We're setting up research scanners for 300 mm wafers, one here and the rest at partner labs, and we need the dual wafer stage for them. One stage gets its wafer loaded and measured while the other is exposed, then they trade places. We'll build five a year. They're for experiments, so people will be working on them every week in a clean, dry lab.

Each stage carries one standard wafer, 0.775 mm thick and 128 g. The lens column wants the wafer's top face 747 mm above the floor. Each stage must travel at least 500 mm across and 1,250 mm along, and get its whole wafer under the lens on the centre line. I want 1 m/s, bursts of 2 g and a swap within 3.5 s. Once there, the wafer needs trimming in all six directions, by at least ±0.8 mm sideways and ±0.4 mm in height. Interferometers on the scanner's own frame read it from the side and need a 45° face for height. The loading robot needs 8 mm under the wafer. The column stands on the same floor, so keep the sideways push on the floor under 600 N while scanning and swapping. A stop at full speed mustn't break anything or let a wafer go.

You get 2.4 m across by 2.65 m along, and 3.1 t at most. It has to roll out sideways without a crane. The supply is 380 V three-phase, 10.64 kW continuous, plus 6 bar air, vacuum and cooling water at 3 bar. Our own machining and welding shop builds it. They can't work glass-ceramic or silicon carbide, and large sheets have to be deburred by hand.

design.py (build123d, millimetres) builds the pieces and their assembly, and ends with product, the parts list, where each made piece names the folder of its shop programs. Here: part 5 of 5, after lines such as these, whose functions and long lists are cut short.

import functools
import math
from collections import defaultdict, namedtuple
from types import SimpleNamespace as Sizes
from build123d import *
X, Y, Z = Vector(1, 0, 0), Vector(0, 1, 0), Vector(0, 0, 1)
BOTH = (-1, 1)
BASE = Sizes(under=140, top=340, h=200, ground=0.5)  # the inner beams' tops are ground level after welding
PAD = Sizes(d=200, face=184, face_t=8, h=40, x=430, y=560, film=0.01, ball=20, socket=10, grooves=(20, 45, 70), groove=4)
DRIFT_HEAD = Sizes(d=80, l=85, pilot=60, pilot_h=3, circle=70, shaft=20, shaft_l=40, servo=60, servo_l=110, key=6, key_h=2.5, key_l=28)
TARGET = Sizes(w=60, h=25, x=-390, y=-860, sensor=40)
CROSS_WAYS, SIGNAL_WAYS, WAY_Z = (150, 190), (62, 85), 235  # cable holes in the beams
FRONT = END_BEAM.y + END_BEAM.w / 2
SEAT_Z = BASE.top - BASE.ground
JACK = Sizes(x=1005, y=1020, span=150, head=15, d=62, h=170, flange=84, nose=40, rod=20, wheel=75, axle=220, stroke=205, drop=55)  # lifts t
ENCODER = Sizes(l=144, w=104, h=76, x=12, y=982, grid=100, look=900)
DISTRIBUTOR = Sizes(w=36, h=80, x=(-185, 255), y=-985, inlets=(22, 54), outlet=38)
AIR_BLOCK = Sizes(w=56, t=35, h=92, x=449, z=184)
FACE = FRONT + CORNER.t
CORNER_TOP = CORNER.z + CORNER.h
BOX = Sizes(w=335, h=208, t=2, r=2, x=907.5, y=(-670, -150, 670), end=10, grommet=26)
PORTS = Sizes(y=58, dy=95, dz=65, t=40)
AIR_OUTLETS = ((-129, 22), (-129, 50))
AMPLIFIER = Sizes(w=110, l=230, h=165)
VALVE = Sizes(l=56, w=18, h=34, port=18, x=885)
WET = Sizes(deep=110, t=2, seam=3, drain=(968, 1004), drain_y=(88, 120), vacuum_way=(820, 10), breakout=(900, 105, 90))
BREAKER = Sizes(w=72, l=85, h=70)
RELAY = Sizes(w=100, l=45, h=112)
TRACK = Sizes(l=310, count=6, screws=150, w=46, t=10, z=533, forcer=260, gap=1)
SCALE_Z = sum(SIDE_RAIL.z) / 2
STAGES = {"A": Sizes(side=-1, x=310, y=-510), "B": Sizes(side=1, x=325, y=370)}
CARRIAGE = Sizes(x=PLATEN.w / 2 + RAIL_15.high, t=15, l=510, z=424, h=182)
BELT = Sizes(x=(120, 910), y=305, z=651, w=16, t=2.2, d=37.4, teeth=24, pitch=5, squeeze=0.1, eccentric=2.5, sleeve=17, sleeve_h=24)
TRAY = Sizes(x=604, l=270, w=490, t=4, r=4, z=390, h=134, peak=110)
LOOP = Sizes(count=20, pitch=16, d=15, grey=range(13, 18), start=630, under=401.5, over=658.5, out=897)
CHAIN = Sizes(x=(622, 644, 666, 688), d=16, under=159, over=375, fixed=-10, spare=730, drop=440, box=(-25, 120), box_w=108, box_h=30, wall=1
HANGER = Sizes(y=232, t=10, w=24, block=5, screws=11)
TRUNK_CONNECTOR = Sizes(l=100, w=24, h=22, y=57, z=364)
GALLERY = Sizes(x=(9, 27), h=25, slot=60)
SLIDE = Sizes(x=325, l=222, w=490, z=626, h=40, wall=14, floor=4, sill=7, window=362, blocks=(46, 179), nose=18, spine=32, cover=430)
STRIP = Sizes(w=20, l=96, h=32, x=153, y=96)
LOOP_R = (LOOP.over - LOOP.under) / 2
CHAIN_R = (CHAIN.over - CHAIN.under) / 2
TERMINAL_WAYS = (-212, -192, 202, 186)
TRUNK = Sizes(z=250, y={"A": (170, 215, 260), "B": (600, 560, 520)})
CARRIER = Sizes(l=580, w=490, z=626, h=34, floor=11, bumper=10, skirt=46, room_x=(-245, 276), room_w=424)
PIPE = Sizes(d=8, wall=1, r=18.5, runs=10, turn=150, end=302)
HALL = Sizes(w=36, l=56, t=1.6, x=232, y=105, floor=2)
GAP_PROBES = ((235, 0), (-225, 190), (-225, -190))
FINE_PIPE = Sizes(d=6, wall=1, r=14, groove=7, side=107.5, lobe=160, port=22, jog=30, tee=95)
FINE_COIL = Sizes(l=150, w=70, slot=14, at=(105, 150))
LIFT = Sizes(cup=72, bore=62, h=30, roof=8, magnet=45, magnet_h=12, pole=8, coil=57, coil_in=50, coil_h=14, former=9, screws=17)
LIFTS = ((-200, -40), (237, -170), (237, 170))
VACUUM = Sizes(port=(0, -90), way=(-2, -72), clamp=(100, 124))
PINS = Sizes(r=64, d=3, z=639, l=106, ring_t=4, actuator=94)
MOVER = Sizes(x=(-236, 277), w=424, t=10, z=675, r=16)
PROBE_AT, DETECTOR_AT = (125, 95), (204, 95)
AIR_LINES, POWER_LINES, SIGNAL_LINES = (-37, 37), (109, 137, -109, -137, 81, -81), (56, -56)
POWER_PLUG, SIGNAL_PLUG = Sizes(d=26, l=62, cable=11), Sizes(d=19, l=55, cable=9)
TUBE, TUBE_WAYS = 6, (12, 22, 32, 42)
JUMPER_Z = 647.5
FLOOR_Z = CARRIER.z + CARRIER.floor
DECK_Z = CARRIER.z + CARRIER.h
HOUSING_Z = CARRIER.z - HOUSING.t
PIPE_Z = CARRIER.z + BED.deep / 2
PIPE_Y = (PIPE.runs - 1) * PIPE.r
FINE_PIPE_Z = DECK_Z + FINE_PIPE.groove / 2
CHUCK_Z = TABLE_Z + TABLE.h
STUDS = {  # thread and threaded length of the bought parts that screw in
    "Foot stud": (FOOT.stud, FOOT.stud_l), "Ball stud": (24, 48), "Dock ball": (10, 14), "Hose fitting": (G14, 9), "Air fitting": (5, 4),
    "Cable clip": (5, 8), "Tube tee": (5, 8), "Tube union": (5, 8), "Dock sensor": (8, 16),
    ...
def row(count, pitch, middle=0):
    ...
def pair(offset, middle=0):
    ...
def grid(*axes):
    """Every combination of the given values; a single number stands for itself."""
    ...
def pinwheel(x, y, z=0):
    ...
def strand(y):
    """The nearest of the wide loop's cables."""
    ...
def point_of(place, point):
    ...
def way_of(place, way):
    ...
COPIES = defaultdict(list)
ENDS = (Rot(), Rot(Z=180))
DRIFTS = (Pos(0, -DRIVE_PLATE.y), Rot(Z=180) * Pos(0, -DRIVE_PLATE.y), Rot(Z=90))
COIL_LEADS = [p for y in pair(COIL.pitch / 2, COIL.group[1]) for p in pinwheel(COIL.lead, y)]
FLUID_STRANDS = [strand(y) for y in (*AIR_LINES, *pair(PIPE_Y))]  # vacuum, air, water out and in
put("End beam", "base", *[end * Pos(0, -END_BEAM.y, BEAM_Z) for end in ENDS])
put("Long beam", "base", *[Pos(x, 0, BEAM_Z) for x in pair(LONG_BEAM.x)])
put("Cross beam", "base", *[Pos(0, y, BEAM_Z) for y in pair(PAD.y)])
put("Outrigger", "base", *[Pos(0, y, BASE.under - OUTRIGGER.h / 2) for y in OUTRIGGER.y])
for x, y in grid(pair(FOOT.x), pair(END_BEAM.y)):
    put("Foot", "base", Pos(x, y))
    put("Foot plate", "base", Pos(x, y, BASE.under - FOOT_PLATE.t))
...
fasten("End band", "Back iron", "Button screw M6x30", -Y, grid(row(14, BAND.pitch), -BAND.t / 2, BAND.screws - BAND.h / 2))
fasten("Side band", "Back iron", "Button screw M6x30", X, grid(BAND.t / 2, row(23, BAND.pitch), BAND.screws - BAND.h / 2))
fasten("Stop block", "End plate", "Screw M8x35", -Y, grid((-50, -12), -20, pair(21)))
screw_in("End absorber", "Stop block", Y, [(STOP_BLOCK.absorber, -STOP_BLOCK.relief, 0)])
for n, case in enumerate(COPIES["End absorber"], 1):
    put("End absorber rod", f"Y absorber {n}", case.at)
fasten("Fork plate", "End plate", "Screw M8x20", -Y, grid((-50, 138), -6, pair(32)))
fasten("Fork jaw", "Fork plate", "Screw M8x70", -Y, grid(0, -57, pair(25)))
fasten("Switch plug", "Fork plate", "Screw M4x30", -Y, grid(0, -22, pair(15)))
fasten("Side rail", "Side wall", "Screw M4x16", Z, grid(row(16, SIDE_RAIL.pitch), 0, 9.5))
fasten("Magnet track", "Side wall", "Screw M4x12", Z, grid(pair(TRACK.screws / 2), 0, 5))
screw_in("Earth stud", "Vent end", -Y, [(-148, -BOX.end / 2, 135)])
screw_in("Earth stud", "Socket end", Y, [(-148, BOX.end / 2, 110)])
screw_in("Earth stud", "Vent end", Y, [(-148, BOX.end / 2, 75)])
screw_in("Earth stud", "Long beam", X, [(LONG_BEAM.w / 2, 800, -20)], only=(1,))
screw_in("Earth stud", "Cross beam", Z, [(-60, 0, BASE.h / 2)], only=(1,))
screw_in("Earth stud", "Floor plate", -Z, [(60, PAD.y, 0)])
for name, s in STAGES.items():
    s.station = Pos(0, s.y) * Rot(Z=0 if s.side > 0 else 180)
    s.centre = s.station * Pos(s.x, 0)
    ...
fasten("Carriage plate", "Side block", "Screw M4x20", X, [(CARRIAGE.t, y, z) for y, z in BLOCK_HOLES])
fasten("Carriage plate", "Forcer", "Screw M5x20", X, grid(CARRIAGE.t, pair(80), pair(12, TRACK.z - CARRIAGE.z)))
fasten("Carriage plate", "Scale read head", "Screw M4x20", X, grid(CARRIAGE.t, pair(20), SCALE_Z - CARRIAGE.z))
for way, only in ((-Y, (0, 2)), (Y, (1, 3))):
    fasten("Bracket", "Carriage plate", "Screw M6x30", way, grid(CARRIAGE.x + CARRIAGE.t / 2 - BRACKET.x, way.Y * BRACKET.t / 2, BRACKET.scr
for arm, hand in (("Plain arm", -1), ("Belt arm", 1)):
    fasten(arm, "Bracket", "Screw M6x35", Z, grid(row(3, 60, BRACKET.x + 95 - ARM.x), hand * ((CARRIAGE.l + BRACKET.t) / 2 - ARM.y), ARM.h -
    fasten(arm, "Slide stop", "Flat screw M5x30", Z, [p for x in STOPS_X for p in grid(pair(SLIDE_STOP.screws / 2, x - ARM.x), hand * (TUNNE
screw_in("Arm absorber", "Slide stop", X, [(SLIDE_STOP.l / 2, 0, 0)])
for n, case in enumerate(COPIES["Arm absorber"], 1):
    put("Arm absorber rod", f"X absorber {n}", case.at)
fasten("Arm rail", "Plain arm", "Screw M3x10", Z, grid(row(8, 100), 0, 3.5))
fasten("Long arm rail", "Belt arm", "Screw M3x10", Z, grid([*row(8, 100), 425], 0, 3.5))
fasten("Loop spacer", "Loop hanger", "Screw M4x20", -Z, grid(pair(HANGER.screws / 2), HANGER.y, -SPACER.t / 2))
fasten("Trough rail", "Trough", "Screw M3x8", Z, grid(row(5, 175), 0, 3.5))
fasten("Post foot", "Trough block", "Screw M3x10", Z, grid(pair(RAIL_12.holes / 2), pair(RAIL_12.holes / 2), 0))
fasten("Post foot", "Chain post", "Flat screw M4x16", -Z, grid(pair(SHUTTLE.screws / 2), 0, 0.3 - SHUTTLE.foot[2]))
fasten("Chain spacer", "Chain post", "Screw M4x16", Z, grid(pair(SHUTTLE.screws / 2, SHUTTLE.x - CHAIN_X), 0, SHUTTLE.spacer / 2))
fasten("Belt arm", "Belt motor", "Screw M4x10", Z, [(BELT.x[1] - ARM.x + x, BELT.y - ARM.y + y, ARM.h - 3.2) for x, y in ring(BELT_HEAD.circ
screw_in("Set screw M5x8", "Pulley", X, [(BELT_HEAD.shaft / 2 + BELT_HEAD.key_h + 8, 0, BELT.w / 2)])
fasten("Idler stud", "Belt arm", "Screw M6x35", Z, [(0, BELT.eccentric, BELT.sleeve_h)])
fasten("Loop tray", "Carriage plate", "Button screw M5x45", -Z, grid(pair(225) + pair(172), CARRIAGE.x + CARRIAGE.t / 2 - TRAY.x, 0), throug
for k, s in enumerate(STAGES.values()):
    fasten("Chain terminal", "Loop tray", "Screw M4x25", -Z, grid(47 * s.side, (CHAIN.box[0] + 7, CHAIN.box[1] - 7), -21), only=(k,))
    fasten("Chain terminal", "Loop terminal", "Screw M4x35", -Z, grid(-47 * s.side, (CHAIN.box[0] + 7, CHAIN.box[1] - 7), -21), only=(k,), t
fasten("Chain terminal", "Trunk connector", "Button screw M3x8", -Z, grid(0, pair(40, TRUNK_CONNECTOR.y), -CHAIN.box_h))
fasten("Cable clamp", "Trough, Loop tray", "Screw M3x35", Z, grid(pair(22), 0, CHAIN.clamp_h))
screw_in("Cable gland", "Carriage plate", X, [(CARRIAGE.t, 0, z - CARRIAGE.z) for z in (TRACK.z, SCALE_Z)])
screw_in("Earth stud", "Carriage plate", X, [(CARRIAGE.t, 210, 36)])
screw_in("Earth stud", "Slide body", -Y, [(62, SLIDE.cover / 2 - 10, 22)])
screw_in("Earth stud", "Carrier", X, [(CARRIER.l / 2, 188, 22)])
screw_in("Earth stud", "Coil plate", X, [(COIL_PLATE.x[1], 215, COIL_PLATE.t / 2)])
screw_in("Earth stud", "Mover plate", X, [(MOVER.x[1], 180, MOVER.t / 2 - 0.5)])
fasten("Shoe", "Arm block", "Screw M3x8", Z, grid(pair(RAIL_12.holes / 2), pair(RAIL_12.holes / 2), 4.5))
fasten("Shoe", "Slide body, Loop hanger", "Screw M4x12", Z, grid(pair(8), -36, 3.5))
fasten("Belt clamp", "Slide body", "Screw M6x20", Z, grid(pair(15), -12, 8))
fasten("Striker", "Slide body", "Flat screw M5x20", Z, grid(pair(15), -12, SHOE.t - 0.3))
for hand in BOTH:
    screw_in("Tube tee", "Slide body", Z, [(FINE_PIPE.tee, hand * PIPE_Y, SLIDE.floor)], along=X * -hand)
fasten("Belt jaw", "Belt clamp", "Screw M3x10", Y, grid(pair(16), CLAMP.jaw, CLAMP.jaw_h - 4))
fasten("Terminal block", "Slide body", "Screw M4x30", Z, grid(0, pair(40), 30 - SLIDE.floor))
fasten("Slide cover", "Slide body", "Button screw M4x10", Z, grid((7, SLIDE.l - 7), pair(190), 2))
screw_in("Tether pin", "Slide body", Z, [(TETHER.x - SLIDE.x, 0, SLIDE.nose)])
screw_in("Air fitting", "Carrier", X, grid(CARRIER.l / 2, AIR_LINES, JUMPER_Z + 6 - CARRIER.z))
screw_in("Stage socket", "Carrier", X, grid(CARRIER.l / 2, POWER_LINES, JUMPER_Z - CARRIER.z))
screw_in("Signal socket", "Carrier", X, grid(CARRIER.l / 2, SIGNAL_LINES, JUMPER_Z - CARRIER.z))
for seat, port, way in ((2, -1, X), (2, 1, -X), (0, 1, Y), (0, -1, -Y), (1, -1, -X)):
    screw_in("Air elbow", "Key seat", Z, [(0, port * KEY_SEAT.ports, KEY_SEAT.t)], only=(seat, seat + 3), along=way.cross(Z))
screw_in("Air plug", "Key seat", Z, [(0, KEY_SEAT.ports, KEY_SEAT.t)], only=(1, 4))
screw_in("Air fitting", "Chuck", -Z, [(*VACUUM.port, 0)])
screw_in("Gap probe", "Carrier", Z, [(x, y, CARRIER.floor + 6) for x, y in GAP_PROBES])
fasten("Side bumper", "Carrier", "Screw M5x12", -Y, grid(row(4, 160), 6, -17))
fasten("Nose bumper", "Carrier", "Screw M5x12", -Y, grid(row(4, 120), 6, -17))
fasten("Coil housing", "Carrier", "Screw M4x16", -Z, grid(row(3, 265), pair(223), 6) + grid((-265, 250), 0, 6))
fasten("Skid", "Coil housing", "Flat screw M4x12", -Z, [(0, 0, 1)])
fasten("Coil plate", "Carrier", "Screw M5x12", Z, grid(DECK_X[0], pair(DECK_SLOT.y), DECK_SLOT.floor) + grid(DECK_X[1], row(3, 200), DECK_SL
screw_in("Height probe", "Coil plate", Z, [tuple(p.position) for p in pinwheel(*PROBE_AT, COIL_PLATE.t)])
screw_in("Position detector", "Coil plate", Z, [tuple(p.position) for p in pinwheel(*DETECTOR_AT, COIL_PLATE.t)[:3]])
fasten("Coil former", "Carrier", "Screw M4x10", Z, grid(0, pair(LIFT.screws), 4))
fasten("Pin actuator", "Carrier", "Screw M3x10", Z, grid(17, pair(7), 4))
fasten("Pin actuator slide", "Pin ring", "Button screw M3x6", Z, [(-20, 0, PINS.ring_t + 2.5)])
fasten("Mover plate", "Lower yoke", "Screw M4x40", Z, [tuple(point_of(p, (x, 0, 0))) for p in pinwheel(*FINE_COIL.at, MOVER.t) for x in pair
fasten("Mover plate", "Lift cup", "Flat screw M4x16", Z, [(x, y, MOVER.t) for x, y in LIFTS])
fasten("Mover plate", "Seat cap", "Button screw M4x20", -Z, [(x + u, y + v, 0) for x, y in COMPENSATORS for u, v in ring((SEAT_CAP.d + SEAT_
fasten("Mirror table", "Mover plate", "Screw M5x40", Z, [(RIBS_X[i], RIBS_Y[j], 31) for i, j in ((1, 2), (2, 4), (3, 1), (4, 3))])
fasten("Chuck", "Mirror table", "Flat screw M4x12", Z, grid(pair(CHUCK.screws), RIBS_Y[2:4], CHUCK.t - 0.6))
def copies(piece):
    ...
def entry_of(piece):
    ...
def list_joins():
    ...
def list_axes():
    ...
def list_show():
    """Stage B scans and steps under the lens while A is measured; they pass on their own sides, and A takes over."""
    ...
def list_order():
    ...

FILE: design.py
# ---------------------------------------------------------------- Cables and hoses
def list_cables():
    cables = []
    black, grey, white, red, blue, copper = "black rubber", "#b9bcc4 plastic", "#e6e4dc plastic", "#8e1f2f plastic", "#1f8fd0 plastic", "#c8783c plastic"
    green = "#7fb02a plastic"

    def lay(d, finish, *stations):
        cables.append({"d": d, "finish": finish, "through": [list(station) for station in stations]})

    def route(body, corners, r, at=Pos()):
        """Stations along straight runs, with a bend of radius r at each corner."""
        points = [point_of(at, p) for p in corners]
        ways = [(b - a).normalized() for a, b in zip(points, points[1:])]
        stations = [(body, points[0], ways[0])]
        for k, corner in enumerate(points[1:-1]):
            room = min((corner - points[k]).length * (0.95 if k == 0 else 0.49), (points[k + 2] - corner).length * (0.95 if k == len(ways) - 2 else 0.49))
            cut = min(r * math.tan(math.radians(ways[k].get_angle(ways[k + 1])) / 2), room)
            stations += [(body, corner - ways[k] * cut, ways[k]), (body, corner + ways[k + 1] * cut, ways[k + 1])] if cut > 0.5 else []
        return stations + [(body, points[-1], ways[-1])]

    def run(d, finish, body, *corners, at=Pos(), r=None):
        lay(d, finish, *route(body, corners, r or 8 * d, at))

    plugs = [[(BOX.x + x, BOX.y[0] - 165, BASE.under + PLUG_Z), (BOX.x + x, BOX.y[0] - 76, BASE.under + PLUG_Z)] for x in PLUGS]
    for number, (n, s) in enumerate(STAGES.items()):
        out, carriage, slide, carrier = X * s.side, f"carriage {n}", f"slide {n}", f"carrier {n}"
        # The wide loop rolls between the carriage and the slide
        for k, y in enumerate(row(LOOP.count, LOOP.pitch)):
            stations = [(carriage, (LOOP.start, y, LOOP.under), out), (f"X bend {n}", (s.loop, y, LOOP.under), out), (f"X bend {n}", (s.loop + LOOP_R, y, LOOP.under + LOOP_R), Z),
                        (f"X bend {n}", (s.loop, y, LOOP.over), -out), (slide, (s.x + SLIDE.x + SLIDE.l - SLIDE.wall, y, LOOP.over), -out)]
            lay(LOOP.d, grey if k in LOOP.grey else black, *[(body, point_of(s.station, p), way) for body, p, way in stations])
        # A bundle of four tubes and three cables roll in the trough; the cables go on into the box, the tubes under it
        entry, breakout, bundle = s.y + CHAIN.box[0] + CHAIN.wall + 2, Vector(WET.breakout), s.side * CHAIN.x[0]
        tails = [[(bundle, CHAIN.drop - 170, CHAIN.under), (bundle, CHAIN.drop - 100, TRUNK.z), (bundle, CHAIN.drop, TRUNK.z), (bundle, CHAIN.drop, breakout.Z), breakout - X * 120, breakout]]
        for x, y in zip((s.side * x for x in CHAIN.x[1:]), TRUNK.y[n]):
            rank = sorted(TRUNK.y[n]).index(y)
            lane, amplifier = 810 + 25 * (2 * number + rank), COPIES["Planar amplifier"][number].at.position + (25 * rank - 25, AMPLIFIER.l / 2, 60)
            inside = [(lane, y, TRUNK.z), (lane, y - 140, amplifier.Z), (lane, -40, amplifier.Z), amplifier + Y * 70, amplifier]
            if rank > 1:
                inside = [(COPIES["Axis amplifier"][number].at.position.X - AMPLIFIER.w / 2, y, TRUNK.z)]
            tails.append([(x, y - 120, CHAIN.under), (x, y, TRUNK.z), *inside])
        for tail in tails:
            x = tail[0][0]
            lay(CHAIN.d, black, (carriage, (x, entry, CHAIN.over), -Y), (f"Y bend {n}", (x, s.chain, CHAIN.over), -Y),
                (f"Y bend {n}", (x, s.chain - CHAIN_R, CHAIN.under + CHAIN_R), -Z), (f"Y bend {n}", (x, s.chain, CHAIN.under), Y), *route("base", [(x, CHAIN.fixed, CHAIN.under), *tail], 49))
        # Vacuum, by way of its valve, air and water: from the ports down through the floor to the bundle, and from its other end to the wide loop
        for k, (fitting, way, y) in enumerate(zip(COPIES["Twin fitting"], TUBE_WAYS, FLUID_STRANDS)):
            source = fitting.at.position + (-33, 7 * s.side, 0)
            down = (WET.drain[0] + 4 * k, source.Y)
            if k == 0:
                valve, wall = COPIES["Vacuum valve"][number].at.position + Z * VALVE.port, COPIES["Splash wall"][0].at.position.X
                lay(TUBE, blue, ("base", source, -X), ("base", (wall - 2, source.Y, source.Z), -X), ("base", valve + X * VALVE.l / 2, -X))
                source, down = valve - X * VALVE.l / 2, (WET.vacuum_way[0], WET.vacuum_way[1] + 3.5 * s.side)
            run(TUBE, blue, "base", source, (*down, source.Z), (*down, breakout.Z + 22 * (k == 0)), *[breakout + (50, -40, 11), breakout + X * 45] * (k == 0), breakout, r=19)
            run(TUBE, blue, carriage, (bundle, entry, CHAIN.over), (bundle, s.y + way, CHAIN.over), (s.side * (TRAY.x - 32), s.y + way, CHAIN.over),
                *[point_of(s.station, (x, y, LOOP.under)) for x in (TRAY.x - 32, LOOP.start)], r=19)
        plug, gallery, top = COPIES["Trunk connector"][number].at.position + Z * TRUNK_CONNECTOR.h / 2, TRAY.x + sum(GALLERY.x) / 2, TRAY.z + TRAY.t + 17
        for k, x in enumerate(CHAIN.x[1:]):
            end = plug + out * TRUNK_CONNECTOR.w / 2 + Y * (30 - 30 * k)
            run(4, red, carriage, (s.side * x, entry, CHAIN.over), (s.side * x, entry + 11, CHAIN.over), (s.side * (CHAIN.x[-1] + 2), entry + 15, CHAIN.over), end + out * 23, end, r=12)

        def from_trunk(d, finish, *corners):
            """Corners in the carriage's coordinates, from the gallery on."""
            rise, start = point_of(s.station, (gallery, math.copysign(4, corners[0][1]), top)), plug - out * TRUNK_CONNECTOR.w / 2 + (0, -35, 6)
            run(d, finish, carriage, start, start - out * 12, (rise.X, rise.Y, start.Z), rise, *[point_of(s.station, p) for p in corners], r=3.2 * d)

        wired = [y for y in row(LOOP.count, LOOP.pitch) if y not in FLUID_STRANDS]
        for y in (y for y in wired if abs(y) > LOOP.pitch):
            from_trunk(2.5, red, (gallery - 3, y, top), (LOOP.start, y, LOOP.under))
        # Linear motor, read head, belt motor and the carriage's earth; their slack hangs beside the loop
        face, z = CARRIAGE.x + CARRIAGE.t, TRAY.z + TRAY.t + 12
        on_carriage, on_slide, on_carrier, on_deck, on_table = (point_of(c.at, (0, 0, 9)) for c in COPIES["Earth stud"] if c.body.endswith(n))
        for y in TERMINAL_WAYS[:3]:
            from_trunk(2, red, (gallery, math.copysign(140, y), z), (gallery, y, z), (face - 15, y, z))
        stud = point_of(s.station.inverse(), on_carriage)
        from_trunk(3, green, (gallery, 140, z), (gallery, TERMINAL_WAYS[3], z), (face + 40, TERMINAL_WAYS[3], z), stud + X * 31, stud)
        for start, high, reach, y in zip((TRACK.z, SCALE_Z), (590, 520), (975, 915), TERMINAL_WAYS):
            run(8, black, carriage, (CARRIAGE.x, 0, start), (face + 62, 0, start), (face + 62, y, start), (reach, y, high), (reach, y, z), (face - 15, y, z), at=s.station, r=48)
        run(8, black, carriage, (BELT.x[1], BELT.y - 34, 530), (BELT.x[1], HANGER.y + 13, 530), (BELT.x[1], HANGER.y + 13, 470), (BELT.x[1], TERMINAL_WAYS[2], z), (face - 15, TERMINAL_WAYS[2], z), at=s.station, r=25)
        # Through the slide and across to the carrier, with 115 mm of slack cable behind each plug: power and signals, earth, water, air and vacuum
        back, room, (near, far) = SLIDE.x + SLIDE.l - SLIDE.wall, CARRIER.room_x[1], pair(STRIP.w / 2, SLIDE.x + STRIP.x)
        pins = CARRIER.l / 2 - STUDS["Stage socket"][1]
        for y, pole in zip(wired, sorted(2 * (POWER_LINES + SIGNAL_LINES))):
            lay(4, red, (slide, point_of(s.centre, (back, y, LOOP.over)), -out), (slide, point_of(s.centre, (far, pole, JUMPER_Z)), -out))
        for size, lines in ((POWER_PLUG, POWER_LINES), (SIGNAL_PLUG, SIGNAL_LINES)):
            for y in lines:
                tail = CARRIER.l / 2 + size.l
                stations = [(slide, near, y), (slide, (near + tail) / 2, y - math.copysign(9, y)), (carrier, tail, y), (carrier, pins, y)]
                lay(size.cable, black, *[(body, point_of(s.centre, (x, across, JUMPER_Z)), -out) for body, x, across in stations])
        inward = way_of(s.centre, -Y)
        run(3, green, slide, *[point_of(s.centre, (x, STRIP.y + 44, FLOOR_Z)) for x in (near, near - 70)], on_slide + inward * 24, on_slide, r=12)
        lay(3, green, (slide, on_slide, inward), (slide, point_of(s.centre, (SLIDE.x + 30, 172, on_slide.Z)), -out), (slide, point_of(s.centre, (SLIDE.x + 5, 172, on_slide.Z)), -out), (carrier, on_carrier, -out))
        run(3, green, carrier, on_carrier, on_carrier + out * 14, on_deck + out * 14, on_deck, r=12)
        lay(1.5, green, (carrier, on_deck, out), (carrier, on_deck + out * 18 + inward * 18 + Z * 10, inward), (f"table {n}", on_table, -out))
        # A tee in each water line feeds the coarse and the fine coils' pipes side by side
        tee, z = SLIDE.x + FINE_PIPE.tee, SLIDE.z + SLIDE.floor + 20
        for hand in BOTH:
            y, port = hand * PIPE_Y, hand * FINE_PIPE.port
            for stations in ([(slide, (back, strand(y), LOOP.over)), (slide, (tee + 16, y, z)), (slide, (tee + 6, y, z))],
                             [(slide, (tee - 6, y, z)), (slide, (tee - 16, y, z)), (carrier, (PIPE.end + 12, y, PIPE_Z)), (carrier, (PIPE.end + 2, y, PIPE_Z))]):
                lay(PIPE.d - 0.2, blue, *[(body, point_of(s.centre, p), -out) for body, p in stations])
            branch = route(slide, [(tee, y - hand * 24, z), (tee, y - hand * 42, z), (tee, y - hand * 70, LOOP.over), (tee, port, LOOP.over), (SLIDE.x + 12, port, LOOP.over)], 20, s.centre)
            lay(FINE_PIPE.d - 0.2, blue, *branch, *[(carrier, point_of(s.centre, (PIPE.end + x, port, FINE_PIPE_Z)), -out) for x in (11, 2)])
        for y in AIR_LINES:
            stations = [(slide, (back, strand(y), LOOP.over)), (slide, (SLIDE.x + 90, y - math.copysign(12, y), JUMPER_Z + 6)), (carrier, (CARRIER.l / 2 + 16, y, JUMPER_Z + 6))]
            lay(4, blue, *[(body, point_of(s.centre, p), -out) for body, p in stations])
        # Vacuum up to the chuck, and air to the compensators
        z, (x, y) = FLOOR_Z + 6, VACUUM.way
        suction, feed = ([(room + 8, line, JUMPER_Z + 6), (room - 14, line, JUMPER_Z + 6)] for line in AIR_LINES)
        lay(4, blue, *route(carrier, [*suction, (215, -25, z), (x, -25, z), (x, y, z), (x, y, MOVER.z)], 14, s.centre), (f"table {n}", point_of(s.centre, (*VACUUM.port, CHUCK_Z - 16)), Z))
        first, *mouths = (point_of(s.centre.inverse() * c.at, (0, 14, 6)) for c in COPIES["Air elbow"] if c.body == carrier)
        run(4, blue, carrier, *feed, (215, first.Y, first.Z), first, at=s.centre, r=14)
        for a, b in (mouths[:2], mouths[:1:-1]):
            run(4, blue, carrier, a, (b.X, a.Y, a.Z), b, at=s.centre, r=14)
        # Leads on the carrier's floor: a pair of 1.5 mm2 to each coil, a multi-core cable to each sensor and to each group's thermistors
        z = FLOOR_Z + 2.5
        groups = [[[tuple(point_of(p, q)) for q in ((0, 0, z), (0, 0, CARRIER.z - 9), (-4, 5.2 * hand, CARRIER.z - 9))] for p, hand in ((inner, -1), (inner, 1), (outer, 1))]
                  for inner, outer in zip(COIL_LEADS[:4], COIL_LEADS[4:])]
        flats = [[tuple(point_of(p, q)) for q in ((45, -60, z), (66, -50, DECK_Z - 4), (66, -15, DECK_Z - 1))] for p in pinwheel(*FINE_COIL.at)]
        lifts = [[(x, y - math.copysign(off, y), height) for off, height in ((48, z), (38, z + 2.5), (LIFT.coil / 2 + 1, z + 2.5))] for x, y in LIFTS]
        groups += [flats[:2] + lifts[::2], flats[2:] + [lifts[1], [(PINS.actuator + 12, 0, z)]]]
        groups += [[[(x, y, z), (x, y, HOUSING_Z + HALL.floor + HALL.t)] for x, y in grid(pair(HALL.x), pair(HALL.y))] + [group[2] for group in groups[:4]]]
        probes = pinwheel(*PROBE_AT, DECK_Z - 2) + pinwheel(*DETECTOR_AT, DECK_Z - 2)[:3]
        groups += [[[(x + 4, y, z)] for x, y in GAP_PROBES] + [[(*tuple(p.position)[:2], z), tuple(p.position)] for p in probes]]
        for y0, ends in zip(POWER_LINES + SIGNAL_LINES, groups):
            for k, end in enumerate(ends):
                x, y = end[0][:2]
                lane = math.copysign(114 + 2.2 * k, y)
                detour = [] if x > 150 else [(185, y0 - math.copysign(8, y0), z)] if x > 70 else [(130, lane, z), (x + 16, lane, z)]
                for d, lift, finish in ((1.6, 0, white),) if y0 in SIGNAL_LINES else ((2.2, 0, black), (2.2, 2.2, red)):
                    run(d, finish, carrier, (pins, y0, JUMPER_Z), *[Vector(p) + Z * lift for p in ((room - 18, y0 - math.copysign(8, y0), z), *detour, *end)], at=s.centre, r=7)

    # Drift motors: through the cross beams and under the right long beam
    for k, drift in enumerate(DRIFTS):
        start = [point_of(drift, (x, 0, SEAT_Z - DRIFT_HEAD.l - DRIFT_HEAD.servo_l + 25)) for x in (DRIFT_HEAD.servo / 2 + 14, 120)]
        x, y = CROSS_WAYS[k > 1], -850 + 14 * k
        between = [[], [(-120, 720, WAY_Z), (x, 720, WAY_Z), (x, y, WAY_Z)], [(x, 120, WAY_Z), (x, y, WAY_Z)]][k]
        run(9, black, "base", *start, *between, (330, y, 125), (plugs[k][0][0], y, 125), *plugs[k])
    # Grey signal cables along the front beam: the two overtravel switches and the two grid encoders
    switch = [point_of(c.at, (0, -11, 23)) for c in COPIES["Switch plug"]]
    for end, plug in zip(ENDS, COPIES["Switch plug"]):
        x, y, z = point_of(end * plug.at, (0, -11, -23))
        run(5, grey, "mass", (TARGET.x, TARGET.y - TARGET.sensor / 2, 422), (TARGET.x, -935, 422), (x, -935, 422), (x, y, 422), (x, y, z), at=end, r=18)
    for k, lead in enumerate((
            route("mass", [switch[0], switch[0] + Z * 45, switch[0] + (5, -70, 45), switch[0] + (5, -70, -20)], 30) + route("base", [(-280, -1072, 420), (-275, -1066, 352), (100, -1062, 352)], 60),
            route("base", [(ENCODER.x - 20, -905, 400), (-110, -905, 395), (-110, -1060, 364), (100, -1060, 364)], 45),
            route("mass", [switch[1], switch[1] + Z * 45, switch[1] + (-5, 70, 45), switch[1] + (-5, 70, -20)], 30)
            + route("base", [(275, 1072, 430), (270, 1066, 372), (130, 1020, 372), (120, 700, 372), (60, 680, WAY_Z), (60, -600, WAY_Z), (60, -690, WAY_Z), (66, -1090, WAY_Z), (120, -1100, 320), (200, -1075, 372)], 40),
            route("base", [(20 - ENCODER.x, 905, 400), (100, 905, 385), (100, 700, 372), (85, 680, WAY_Z), (85, -1090, WAY_Z), (140, -1100, 315), (215, -1085, 362)], 40))):
        shift = 11 * k
        lay(9, grey, *lead, *route("base", [(300, -1050 - shift, 356 + 4 * k), (440, -1012 - shift, 362), (490 + shift, -985, 381), (500 + shift, -845 - shift, 381), (720 + shift, -845 - shift, 381),
                                            (770 + shift, -850 - shift / 2, 375), *plugs[1 + k // 2]], 50))
    # Dock sensing pair: along the clips, round the right corner housing and over its lid
    for k, finish in enumerate((white, grey)):
        y, z, sensor = -FRONT - 20, CLIP_Z - 4 + 8 * k, point_of(COPIES["Dock sensor"][k].at, (0, 0, 10))
        run(7, finish, "base", sensor, sensor - Z * (48 - 8 * k), (-520, -1122, 202), (-470, -1122, 190), (CLIPS[0] - 18, y - 4, z), (CLIPS[0] + 40, y, z),
            (CLIPS[-1] + 12, y, z), (440, -1085, 170 + 7 * k), (468, -1118, 182 + 7 * k), (520, -1114, 200 + 8 * k), (742 - 12 * k, -1103, 198 + 8 * k), (742 - 12 * k, -1108, 402), (800 - 12 * k, -990, 380), (930, -950 + 12 * k, 380),
            (955, -850, 380), *plugs[3], r=35)
    # Jacks, with their spare wire hung in loops; the stop button
    top = CORNER_TOP + JACK.head + 25
    for k, finish in enumerate((red, black, red, white, red, white)):
        y = -FACE - 10 - 3 * k
        run(4, finish, "base", (JACK.x, -JACK.y - JACK.d / 2 - 4, top), (JACK.x + 10, y, top + 2 * k), (1062 - 4 * k, y, 385), (1058 - 5 * k, y, 255 + 9 * k), (975 + 8 * k, y, 245 + 14 * k),
            (925 + 9 * k, y, 330 + 8 * k), (915 + 5 * k, y + 6, 415), (915 + 5 * k, -1030, 380), (925 + 4 * k, -870, 380), *plugs[4], r=40)
    relay = COPIES["Safety relay"][0].at.position + Z * RELAY.h
    run(6, black, "base", (JACK.x, JACK.y - JACK.d / 2 - 4, top - JACK.drop), (JACK.x, 900, top - JACK.drop), (JACK.x, 760, GLAND_Z), (JACK.x, 630, GLAND_Z), (JACK.x, 580, GLAND_Z - 3))
    run(6, red, "base", (BUTTON.x + 26, FACE + 28, BUTTON.z - 35), (BUTTON.x + 26, FACE + 28, 125), (BUTTON.x + 26, 830, 125), (GLANDS[0], 770, GLAND_Z), (GLANDS[0], -560, GLAND_Z),
        relay + (-42, 0, 58), relay - X * 42)
    # Inside the box: mains through the breaker to the contactors, the supply and the amplifiers; 24 V to the safety relay and the fans
    inlet, supply = COPIES["Panel socket"][0].at.position - X * 36, COPIES["Power supply"][0].at.position + Z * 60
    first, second = (c.at.position + Z * 85 for c in COPIES["Contactor"])
    roof = BASE.under + BOX.h - 33
    live, fused = (COPIES["Breaker"][0].at.position + (0, y, BREAKER.h) for y in (30, -30))
    run(13, black, "base", inlet + (18, 0, 30), (inlet.X + 18, inlet.Y, roof), (live.X, live.Y, roof), live, r=40)
    run(13, black, "base", fused, (fused.X, fused.Y, roof), (first.X, -100, roof), (first.X, first.Y, roof), first)
    # Earth: from the inlet to both sections of the box and to the earth core of each stage's third trough cable, on to the base, and by a slack loop to the balance mass
    inner, drive, outer, frame, beam, floor = (point_of(c.at, (0, 0, 9)) for c in COPIES["Earth stud"] if c.body in ("base", "mass"))
    run(4, green, "base", inlet + (18, 18, 30), (inlet.X + 18, inlet.Y + 18, roof + 10), (850, 600, roof + 10), inner - Y * 45, inner, r=16)
    run(4, green, "base", inner, inner - Y * 45, (795, 540, roof + 3), (795, -500, roof + 3), drive + Y * 45, drive, r=16)
    run(4, green, "base", outer, (outer.X, frame.Y, outer.Z), frame)
    for amplifier, ys in zip(COPIES["Axis amplifier"], TRUNK.y.values()):
        end = Vector(amplifier.at.position.X - AMPLIFIER.w / 2, max(ys), TRUNK.z)
        run(4, green, "base", inner, inner - Y * 25, (end.X - 40, inner.Y - 25, inner.Z + 8), (end.X - 30, end.Y, inner.Z), end - X * 18, end, r=13)
    lay(4, green, ("base", beam, Z), ("base", beam + (0, -60, 30), -Y), ("mass", floor + (0, -60, -30), Y), ("mass", floor, Z))
    run(8, black, "base", first - Y * 22, first + (0, -22, 40), second + (0, -22, 40), second - Y * 22)
    run(5, black, "base", first + Y * 22, first + (0, 22, 40), supply + (30, 40, 60), supply + (30, 40, 0))
    for k, unit in enumerate(c.at.position for c in COPIES["Planar amplifier"] + COPIES["Axis amplifier"]):
        start, end = second + (9 * k - 14, 20, 0), unit + (0, -AMPLIFIER.l / 2, 125)
        lane = unit.X - 50 + 8 * k
        over = [(start.X, start.Y, roof), (lane, -300, roof), (lane, end.Y - 80, roof), (lane, end.Y + 25, unit.Z + AMPLIFIER.h + 3)] if k > 1 else [(start.X, start.Y, end.Z), end - Y * 22, end]
        run(6 if k > 1 else 9, black, "base", start, *over, r=28)
    # Each contactor has its own output and its own feedback lead
    for start, end in ((supply - Y * 30, relay + (-30, -12, 0)), *[(relay + (x + 12 * k, 14, 0), contactor + (12 * k - 6, -30, 0)) for x, contactor in ((-20, first), (24, second)) for k in (0, 1)]):
        run(3, red, "base", start, (start.X, start.Y, relay.Z + 22), (end.X, end.Y, relay.Z + 22), end)
    # To the safety relay: reset and enclosure interlock from socket 3, both pressure switches, the leak sensor, and the amplifiers' enable and fault chain
    amplifiers = [c.at.position for c in COPIES["Planar amplifier"] + COPIES["Axis amplifier"]]
    socket, leak, wall = COPIES["Panel socket"][2].at.position + (-18, 0, 30), COPIES["Leak sensor"][0].at.position + Z * 16, point_of(COPIES["Splash wall"][0].at, (0, PORTS.dz + 20, -30))
    inputs = [[socket, (socket.X, socket.Y, roof), (890, 560, roof)], [leak, (leak.X, leak.Y, wall.Z), wall]]
    inputs += [[p, (p.X, p.Y, roof)] for p in (c.at.position + Z * VALVE.h for c in COPIES["Air guard"])]
    inputs += [[p, p - X * 14, (p.X - 14, p.Y - 20, roof)] for p in (unit + (-AMPLIFIER.w / 2, 60, 120) for unit in amplifiers)]
    for k, lead in enumerate(inputs):
        end = relay + (7 * k - 14, -12, 0)
        run(4, grey, "base", *lead, *[(868 + 5 * k, -130, roof)] * (lead[0].Y > BOX.y[1]), (868 + 5 * k, -500, roof), (end.X, end.Y, roof), end, r=13)
    for fan, (shift, finish) in grid([c.at.position for c in COPIES["Fan"]], [(0, red), (3, black)]):
        run(2, finish, "base", supply - X * shift, supply + (-shift, 0, 90 + shift), (1050, supply.Y, fan.Z + shift), (1050, fan.Y, fan.Z + shift), fan + (4, 0, shift))
    # The control rack's two links, each on from its axis amplifier to the same stage's planar amplifier, and the first axis amplifier's outputs to the heavy plugs
    units = [c.at.position for c in COPIES["Axis amplifier"]]
    for k, (socket, unit) in enumerate(zip((c.at.position + (-18, 0, -30) for c in COPIES["Panel socket"][1:]), units)):
        z = unit.Z + 18 + 14 * k
        run(5, grey, "base", socket, (socket.X, socket.Y, z), (socket.X, unit.Y + 85, z), (unit.X + AMPLIFIER.w / 2 + 2, unit.Y + 45, z))
        start, end = unit + (-AMPLIFIER.w / 2, -100, 135), amplifiers[k] + (35, AMPLIFIER.l / 2, 135)
        run(5, grey, "base", start, (902 - 7 * k, start.Y, start.Z), (902 - 7 * k, -120, start.Z), end + Y * 50, end, r=16)
    for valve, (shift, finish) in grid([c.at.position + Z * VALVE.h for c in COPIES["Vacuum valve"]], [(0, red), (6, black)]):
        start, end = valve + X * (12 + shift), units[0] + (shift - 45 + valve.Y, -AMPLIFIER.l / 2, 52)
        run(2, finish, "base", start, (start.X, start.Y, end.Z), end - Y * 30, end)
    for k, x in enumerate(PLUGS):
        start, end = Vector(BOX.x + x, BOX.y[0], BASE.under + PLUG_Z), units[0] + (7 * k - 50, -AMPLIFIER.l / 2, 100)
        run(6, black, "base", start, start + Y * 45, (start.X, -570, roof + 2), (end.X, -470, roof + 2), (end.X, -80, roof + 2), end - Y * 70, end)

    # Air: from the ports through the check valves to the front manifold, along the beam, and through the distributors to the four pads
    y = -FRONT - 20
    for k, ((x, z), (union, level)) in enumerate(zip(AIR_PORTS, UNIONS[::-1])):
        wall = Vector(BOX.x + AIR_OUTLETS[k][0], BOX.y[0], BASE.under + BOX.t + AIR_OUTLETS[k][1])
        port = COPIES["Water manifold"][0].at.position + (-PORTS.t - 33, -PORTS.dy / 2, k * PORTS.dz)
        guard, lane = COPIES["Air guard"][k].at.position + Z * VALVE.port, 930 - 12 * k
        run(8, blue, "base", port, (lane, port.Y, port.Z), (lane, guard.Y, port.Z), (lane, guard.Y, guard.Z), guard + X * VALVE.l / 2, r=26)
        run(8, blue, "base", guard - X * VALVE.l / 2, (wall.X + 10 * k, guard.Y, guard.Z), (wall.X + 10 * k, guard.Y, 215), (wall.X, -260, 184 + 10 * k), wall + Y * 90, wall + Y * 22, r=26)
        run(12, black, "base", wall - Y * 33, wall - Y * 110, (725 - 14 * k, -835, 380), (525 + 16 * k, -868 - 16 * k, 382), (AIR_BLOCK.x + x + 45, -1000, 396),
            (AIR_BLOCK.x + x, y, 385), (AIR_BLOCK.x + x, y, AIR_BLOCK.z + AIR_BLOCK.h + 33), r=55)
        lay(12, black, ("base", (AIR_BLOCK.x - AIR_BLOCK.w / 2 - 33, y, AIR_BLOCK.z + z), -X), ("base", (union + 10, y, level), -X))
        run(8, black, "base", (union, y, level), (min(x for x, z in TEES if z == level), y, level))
    for x, z in TEES:
        block, height = DISTRIBUTOR.x[x > 0], BASE.top + DISTRIBUTOR.inlets[z > 250]
        run(6, black, "base", (x, y, z + 34), (x, y - 14, height - 20), (block, y + 18, height), (block, DISTRIBUTOR.y - DISTRIBUTOR.w / 2 - 16, height), r=30)
    for body in COPIES["Pad body"]:
        inlet = point_of(body.at, (PAD.d / 2 + 14, 0, 20))
        side, hand = math.copysign(1, inlet.X), math.copysign(1, inlet.Y)
        block = Vector(DISTRIBUTOR.x[side > 0], DISTRIBUTOR.y - 8, BASE.top + DISTRIBUTOR.outlet)
        coil = [("base", block + (hand * (72 + 32 * math.sin(a)), 32 * math.cos(a) - 28, 1.6 * a), Vector(hand * math.cos(a), -math.sin(a), 0.07)) for a in row(12, math.pi / 2, 2.75 * math.pi)]
        lane = block.X + hand * 40
        lay(5, copper, ("base", block + X * hand * (DISTRIBUTOR.w / 2 + 16), X * hand), *coil, *route("base", [(lane, -950, 400), (side * (200 - 12 * hand), -880, 385), (side * (200 - 12 * hand), inlet.Y - 130, 380)], 40),
            ("mass", inlet, X * side))
    return cables


def list_flows():
    def flow(medium, bar, bore, copy, inlet, outlet):
        return {"of": medium, "bar": bar, "bore": bore, "in": point_of(copy.at, inlet), "out": point_of(copy.at, outlet)}

    water = [flow("water", 3, 5, pipe, *grid(PIPE.end - 3, pair(PIPE_Y), 0)) for pipe in COPIES["Cooling pipe"]]
    water += [flow("water", 3, 3, pipe, *grid(PIPE.end - 3, pair(FINE_PIPE.port), 0)) for pipe in COPIES["Fine pipe"]]
    return water + [flow("air", 5, 6, COPIES["Air manifold"][0], (x, -20, AIR_BLOCK.h + 30), (-AIR_BLOCK.w / 2 - 30, -20, z)) for x, z in AIR_PORTS]


if __name__ == "__main__":
    assembly = Compound(children=[
        *copies("End beam"),  # End beam
        *copies("Long beam"),  # Long beam
        *copies("Cross beam"),  # Cross beam
        *copies("Outrigger"),  # Outrigger
        *copies("Foot"),  # Foot
        *copies("Foot plate"),  # Foot plate
        *copies("Lock nut"),  # Lock nut
        *copies("Foot stud"),  # Foot stud
        *copies("Trough"),  # Trough
        *copies("Trough grommet"),  # Trough grommet
        *copies("Button screw M6x10"),  # Button screw M6x10
        *copies("Land"),  # Land
        *copies("Pad body"),  # Pad body
        *copies("Pad face"),  # Pad face
        *copies("Ball stud"),  # Ball stud
        *copies("Screw M10x35"),  # Screw M10x35
        *copies("Air fitting"),  # Air fitting
        *copies("Drive plate"),  # Drive plate
        *copies("Drift motor"),  # Drift motor
        *copies("Drift shaft"),  # Drift shaft
        *copies("Crank"),  # Crank
        *copies("Crank pin"),  # Crank pin
        *copies("Crank bearing inner"),  # Crank bearing inner
        *copies("Crank bearing outer"),  # Crank bearing outer
        *copies("Slider"),  # Slider
        *copies("Drift block"),  # Drift block
        *copies("Drift rail"),  # Drift rail
        *copies("Screw M6x20"),  # Screw M6x20
        *copies("Set screw M5x8"),  # Set screw M5x8
        *copies("Screw M4x20"),  # Screw M4x20
        *copies("Limiter post"),  # Limiter post
        *copies("Limiter sleeve"),  # Limiter sleeve
        *copies("Screw M12x110"),  # Screw M12x110
        *copies("Switch target"),  # Switch target
        *copies("Overtravel switch"),  # Overtravel switch
        *copies("Flat screw M6x35"),  # Flat screw M6x35
        *copies("Screw M4x30"),  # Screw M4x30
        *copies("Corner plate right"),  # Corner plate right
        *copies("Corner back"),  # Corner back
        *copies("Corner lid"),  # Corner lid
        *copies("Corner end"),  # Corner end
        *copies("Jack cheek"),  # Jack cheek
        *copies("Corner strip"),  # Corner strip
        *copies("Dock flange"),  # Dock flange
        *copies("Dock block"),  # Dock block
        *copies("Corner plate left"),  # Corner plate left
        *copies("Screw M10x45"),  # Screw M10x45
        *copies("Screw M8x20"),  # Screw M8x20
        *copies("Screw M6x30"),  # Screw M6x30
        *copies("Button screw M5x12"),  # Button screw M5x12
        *copies("Corner cover"),  # Corner cover
        *copies("Flat screw M5x20"),  # Flat screw M5x20
        *copies("Screw M12x100"),  # Screw M12x100
        *copies("Dock ball"),  # Dock ball
        *copies("Dock sensor"),  # Dock sensor
        *copies("Roller fork"),  # Roller fork
        *copies("Roller wheel"),  # Roller wheel
        *copies("Screw M10x25"),  # Screw M10x25
        *copies("Jack head"),  # Jack head
        *copies("Jack case"),  # Jack case
        *copies("Jack rod"),  # Jack rod
        *copies("Castor fork"),  # Castor fork
        *copies("Castor wheels"),  # Castor wheels
        *copies("Screw M8x25"),  # Screw M8x25
        *copies("Stop button"),  # Stop button
        *copies("Screw M4x12"),  # Screw M4x12
        *copies("Finger"),  # Finger
        *copies("Encoder housing"),  # Encoder housing
        *copies("Grid read head"),  # Grid read head
        *copies("Grid plate"),  # Grid plate
        *copies("Screw M6x60"),  # Screw M6x60
        *copies("Distributor"),  # Distributor
        *copies("Set screw M8x10"),  # Set screw M8x10
        *copies("Air manifold"),  # Air manifold
        *copies("Screw M5x40"),  # Screw M5x40
        *copies("Hose fitting"),  # Hose fitting
        *copies("Cable strip"),  # Cable strip
        *copies("Cable clip"),  # Cable clip
        *copies("Tube elbow"),  # Tube elbow
        *copies("Tube tee"),  # Tube tee
        *copies("Tube union"),  # Tube union
        *copies("Drive tub"),  # Drive tub
        *copies("Service tub"),  # Service tub
        *copies("Lid hinge"),  # Lid hinge
        *copies("Rivet"),  # Rivet
        *copies("Socket end"),  # Socket end
        *copies("Inner end"),  # Inner end
        *copies("Vent end"),  # Vent end
        *copies("Drive lid"),  # Drive lid
        *copies("Button screw M6x8"),  # Button screw M6x8
        *copies("Button screw M4x10"),  # Button screw M4x10
        *copies("Service lid"),  # Service lid
        *copies("Bulkhead union"),  # Bulkhead union
        *copies("Cable gland"),  # Cable gland
        *copies("Fan"),  # Fan
        *copies("Handle"),  # Handle
        *copies("Panel socket"),  # Panel socket
        *copies("Water manifold"),  # Water manifold
        *copies("Twin fitting"),  # Twin fitting
        *copies("Heavy plug"),  # Heavy plug
        *copies("Grommet"),  # Grommet
        *copies("Planar amplifier"),  # Planar amplifier
        *copies("Axis amplifier"),  # Axis amplifier
        *copies("Power supply"),  # Power supply
        *copies("Contactor"),  # Contactor
        *copies("Safety relay"),  # Safety relay
        *copies("Breaker"),  # Breaker
        *copies("Vacuum valve"),  # Vacuum valve
        *copies("Air guard"),  # Air guard
        *copies("Leak sensor"),  # Leak sensor
        *copies("Splash wall"),  # Splash wall
        *copies("Button screw M4x8"),  # Button screw M4x8
        *copies("Flat screw M3x10"),  # Flat screw M3x10
        *copies("Floor plate"),  # Floor plate
        *copies("Rib"),  # Rib
        *copies("Back iron"),  # Back iron
        *copies("Magnet tile"),  # Magnet tile
        *copies("Tile dowel"),  # Tile dowel
        *copies("Diamond pin"),  # Diamond pin
        *copies("Screw M6x16"),  # Screw M6x16
        *copies("Main magnet"),  # Main magnet
        *copies("Side magnet"),  # Side magnet
        *copies("Cover bar"),  # Cover bar
        *copies("Platen cover"),  # Platen cover
        *copies("End plate"),  # End plate
        *copies("End band"),  # End band
        *copies("Lifting bush"),  # Lifting bush
        *copies("Stop block"),  # Stop block
        *copies("Fork plate"),  # Fork plate
        *copies("Fork jaw"),  # Fork jaw
        *copies("Fork buffer"),  # Fork buffer
        *copies("Fork pad"),  # Fork pad
        *copies("Switch plug"),  # Switch plug
        *copies("Side wall"),  # Side wall
        *copies("Side band"),  # Side band
        *copies("Side rail"),  # Side rail
        *copies("Dowel"),  # Dowel
        *copies("Magnet track"),  # Magnet track
        *copies("Tape scale"),  # Tape scale
        *copies("Screw M5x25"),  # Screw M5x25
        *copies("Flat screw M8x45"),  # Flat screw M8x45
        *copies("Flat screw M8x35"),  # Flat screw M8x35
        *copies("Flat screw M10x45"),  # Flat screw M10x45
        *copies("Button screw M6x30"),  # Button screw M6x30
        *copies("Screw M8x35"),  # Screw M8x35
        *copies("End absorber"),  # End absorber
        *copies("End absorber rod"),  # End absorber rod
        *copies("Screw M8x70"),  # Screw M8x70
        *copies("Screw M4x16"),  # Screw M4x16
        *copies("Earth stud"),  # Earth stud
        *copies("Side block"),  # Side block
        *copies("Forcer"),  # Forcer
        *copies("Scale read head"),  # Scale read head
        *copies("Carriage plate"),  # Carriage plate
        *copies("Bracket"),  # Bracket
        *copies("Plain arm"),  # Plain arm
        *copies("Belt arm"),  # Belt arm
        *copies("Arm pad"),  # Arm pad
        *copies("Arm rail"),  # Arm rail
        *copies("Long arm rail"),  # Long arm rail
        *copies("Belt motor"),  # Belt motor
        *copies("Belt shaft"),  # Belt shaft
        *copies("Pulley"),  # Pulley
        *copies("Idler"),  # Idler
        *copies("Idler stud"),  # Idler stud
        *copies("Belt"),  # Belt
        *copies("Loop tray"),  # Loop tray
        *copies("Loop terminal"),  # Loop terminal
        *copies("Chain terminal"),  # Chain terminal
        *copies("Trunk connector"),  # Trunk connector
        *copies("Cable clamp"),  # Cable clamp
        *copies("Loop pad"),  # Loop pad
        *copies("Slide stop"),  # Slide stop
        *copies("Slide body"),  # Slide body
        *copies("Slide cover"),  # Slide cover
        *copies("Terminal block"),  # Terminal block
        *copies("Arm block"),  # Arm block
        *copies("Shoe"),  # Shoe
        *copies("Belt clamp"),  # Belt clamp
        *copies("Striker"),  # Striker
        *copies("Belt jaw"),  # Belt jaw
        *copies("Joint ball"),  # Joint ball
        *copies("Loop hanger"),  # Loop hanger
        *copies("Loop spacer"),  # Loop spacer
        *copies("Trough rail"),  # Trough rail
        *copies("Trough block"),  # Trough block
        *copies("Post foot"),  # Post foot
        *copies("Chain post"),  # Chain post
        *copies("Chain spacer"),  # Chain spacer
        *copies("Carrier"),  # Carrier
        *copies("Joint ring"),  # Joint ring
        *copies("Tether cushion"),  # Tether cushion
        *copies("Side bumper"),  # Side bumper
        *copies("Nose bumper"),  # Nose bumper
        *copies("Coil housing"),  # Coil housing
        *copies("Coarse coil"),  # Coarse coil
        *copies("Coil insulator"),  # Coil insulator
        *copies("Cooler potting"),  # Cooler potting
        *copies("Cooling pipe"),  # Cooling pipe
        *copies("Water union"),  # Water union
        *copies("Hall board"),  # Hall board
        *copies("Skid"),  # Skid
        *copies("Coil plate"),  # Coil plate
        *copies("Plate potting"),  # Plate potting
        *copies("Fine pipe"),  # Fine pipe
        *copies("Fine union"),  # Fine union
        *copies("Fine coil"),  # Fine coil
        *copies("Table stop"),  # Table stop
        *copies("Coil former"),  # Coil former
        *copies("Lift coil"),  # Lift coil
        *copies("Pin actuator"),  # Pin actuator
        *copies("Pin actuator slide"),  # Pin actuator slide
        *copies("Pin ring"),  # Pin ring
        *copies("Lift pin"),  # Lift pin
        *copies("Key seat"),  # Key seat
        *copies("Cross key"),  # Cross key
        *copies("Compensator pot"),  # Compensator pot
        *copies("Air bush"),  # Air bush
        *copies("Outer ring magnet"),  # Outer ring magnet
        *copies("Plunger"),  # Plunger
        *copies("Inner ring magnet"),  # Inner ring magnet
        *copies("Air ball"),  # Air ball
        *copies("Air seat"),  # Air seat
        *copies("Seat cap"),  # Seat cap
        *copies("Mover plate"),  # Mover plate
        *copies("Upper yoke"),  # Upper yoke
        *copies("Lower yoke"),  # Lower yoke
        *copies("Upper magnet"),  # Upper magnet
        *copies("Lower magnet"),  # Lower magnet
        *copies("Yoke spacer"),  # Yoke spacer
        *copies("Lift cup"),  # Lift cup
        *copies("Lift magnet"),  # Lift magnet
        *copies("Pole disc"),  # Pole disc
        *copies("Mirror table"),  # Mirror table
        *copies("Angle mirror"),  # Angle mirror
        *copies("Table sensor"),  # Table sensor
        *copies("Chuck"),  # Chuck
        *copies("Screw M5x20"),  # Screw M5x20
        *copies("Screw M6x35"),  # Screw M6x35
        *copies("Flat screw M5x30"),  # Flat screw M5x30
        *copies("Arm absorber"),  # Arm absorber
        *copies("Arm absorber rod"),  # Arm absorber rod
        *copies("Screw M3x10"),  # Screw M3x10
        *copies("Screw M3x8"),  # Screw M3x8
        *copies("Flat screw M4x16"),  # Flat screw M4x16
        *copies("Screw M4x10"),  # Screw M4x10
        *copies("Button screw M5x45"),  # Button screw M5x45
        *copies("Screw M4x25"),  # Screw M4x25
        *copies("Screw M4x35"),  # Screw M4x35
        *copies("Button screw M3x8"),  # Button screw M3x8
        *copies("Screw M3x35"),  # Screw M3x35
        *copies("Tether pin"),  # Tether pin
        *copies("Stage socket"),  # Stage socket
        *copies("Signal socket"),  # Signal socket
        *copies("Air elbow"),  # Air elbow
        *copies("Air plug"),  # Air plug
        *copies("Gap probe"),  # Gap probe
        *copies("Screw M5x12"),  # Screw M5x12
        *copies("Flat screw M4x12"),  # Flat screw M4x12
        *copies("Height probe"),  # Height probe
        *copies("Position detector"),  # Position detector
        *copies("Button screw M3x6"),  # Button screw M3x6
        *copies("Screw M4x40"),  # Screw M4x40
        *copies("Button screw M4x20"),  # Button screw M4x20
    ])

    bodies = defaultdict(list)
    for copy in (c for piece in COPIES for c in COPIES[piece]):
        bodies[copy.body].append(copy.name)

    product = {
        "name": "Dual wafer stage",
        "yearly": 5,
        "part_of": "lithography scanner",  # whose interlocked enclosure guards the stages and belts
        "pieces": {piece: entry_of(piece) for piece in COPIES},
        "bodies": bodies,
        "joins": list_joins(),
        **list_axes(),
        # Rail 380 V, three-phase, 16 A (43 A for 50 ms): panel socket 1, the 32 A breaker with its residual current trip, two contactors in series, four amplifiers.
        # Rail 24 V, 10 A: the power supply, tapped before the contactors; it feeds the safety relay, the contactors' coils and the fans.
        # Rails 24 V, 5 A and 5 V, 1 A: from each amplifier, for its jack, valves, probes, Hall boards, read heads and detectors.
        # Earth: inlet, box, base and mass by their studs; a core of the trough cables and of the wide loop goes on to the studs of each carriage, slide, carrier and coil plate, and a fine braid to the table.
        # Control: sockets 2 and 3 link the rack to each stage's axis amplifier, and on to its planar amplifier.
        # Coarse coils (12 a stage, 20 A peak): planar amplifier, two trough cables, trunk connector (25 A), wide loop, terminal blocks (24 A), a stage socket (28 A) for each group of three.
        # Fine and lift coils (9 A peak), pin actuator: axis amplifier, the third trough cable, wide loop, two stage sockets.
        # Hall boards and the coils' thermistors: planar amplifier, by signal socket 1. Gap and height probes, detectors: axis amplifier, by signal socket 2.
        # Linear motor, its read head, belt motor and its encoder: axis amplifier, the third trough cable, trunk connector.
        # Drift motors and their encoders, grid read heads, overtravel switches, dock sensors, front jack: first axis amplifier, by the five heavy plugs. Rear jack: second axis amplifier, by a cable gland.
        # Vacuum valves: outputs of the first axis amplifier. Without current they stay open, and the wafers stay held.
        # Stop: the button and the enclosure's interlock (two channels each), low air, a leak, or an amplifier's fault (overtravel, hot coil, lost position) trip the safety relay.
        # Its instant output has the amplifiers brake and land the stages; 0.5 s later two outputs drop a contactor each. It closes again only on the rack's reset button, with both mirror contacts shut.
        "cables": list_cables(),
        "order": list_order(),
        "show": list_show(),
        "spec": {"grams": 2750000, "volts": 380, "watts": 10640, "flows": list_flows()},
    }
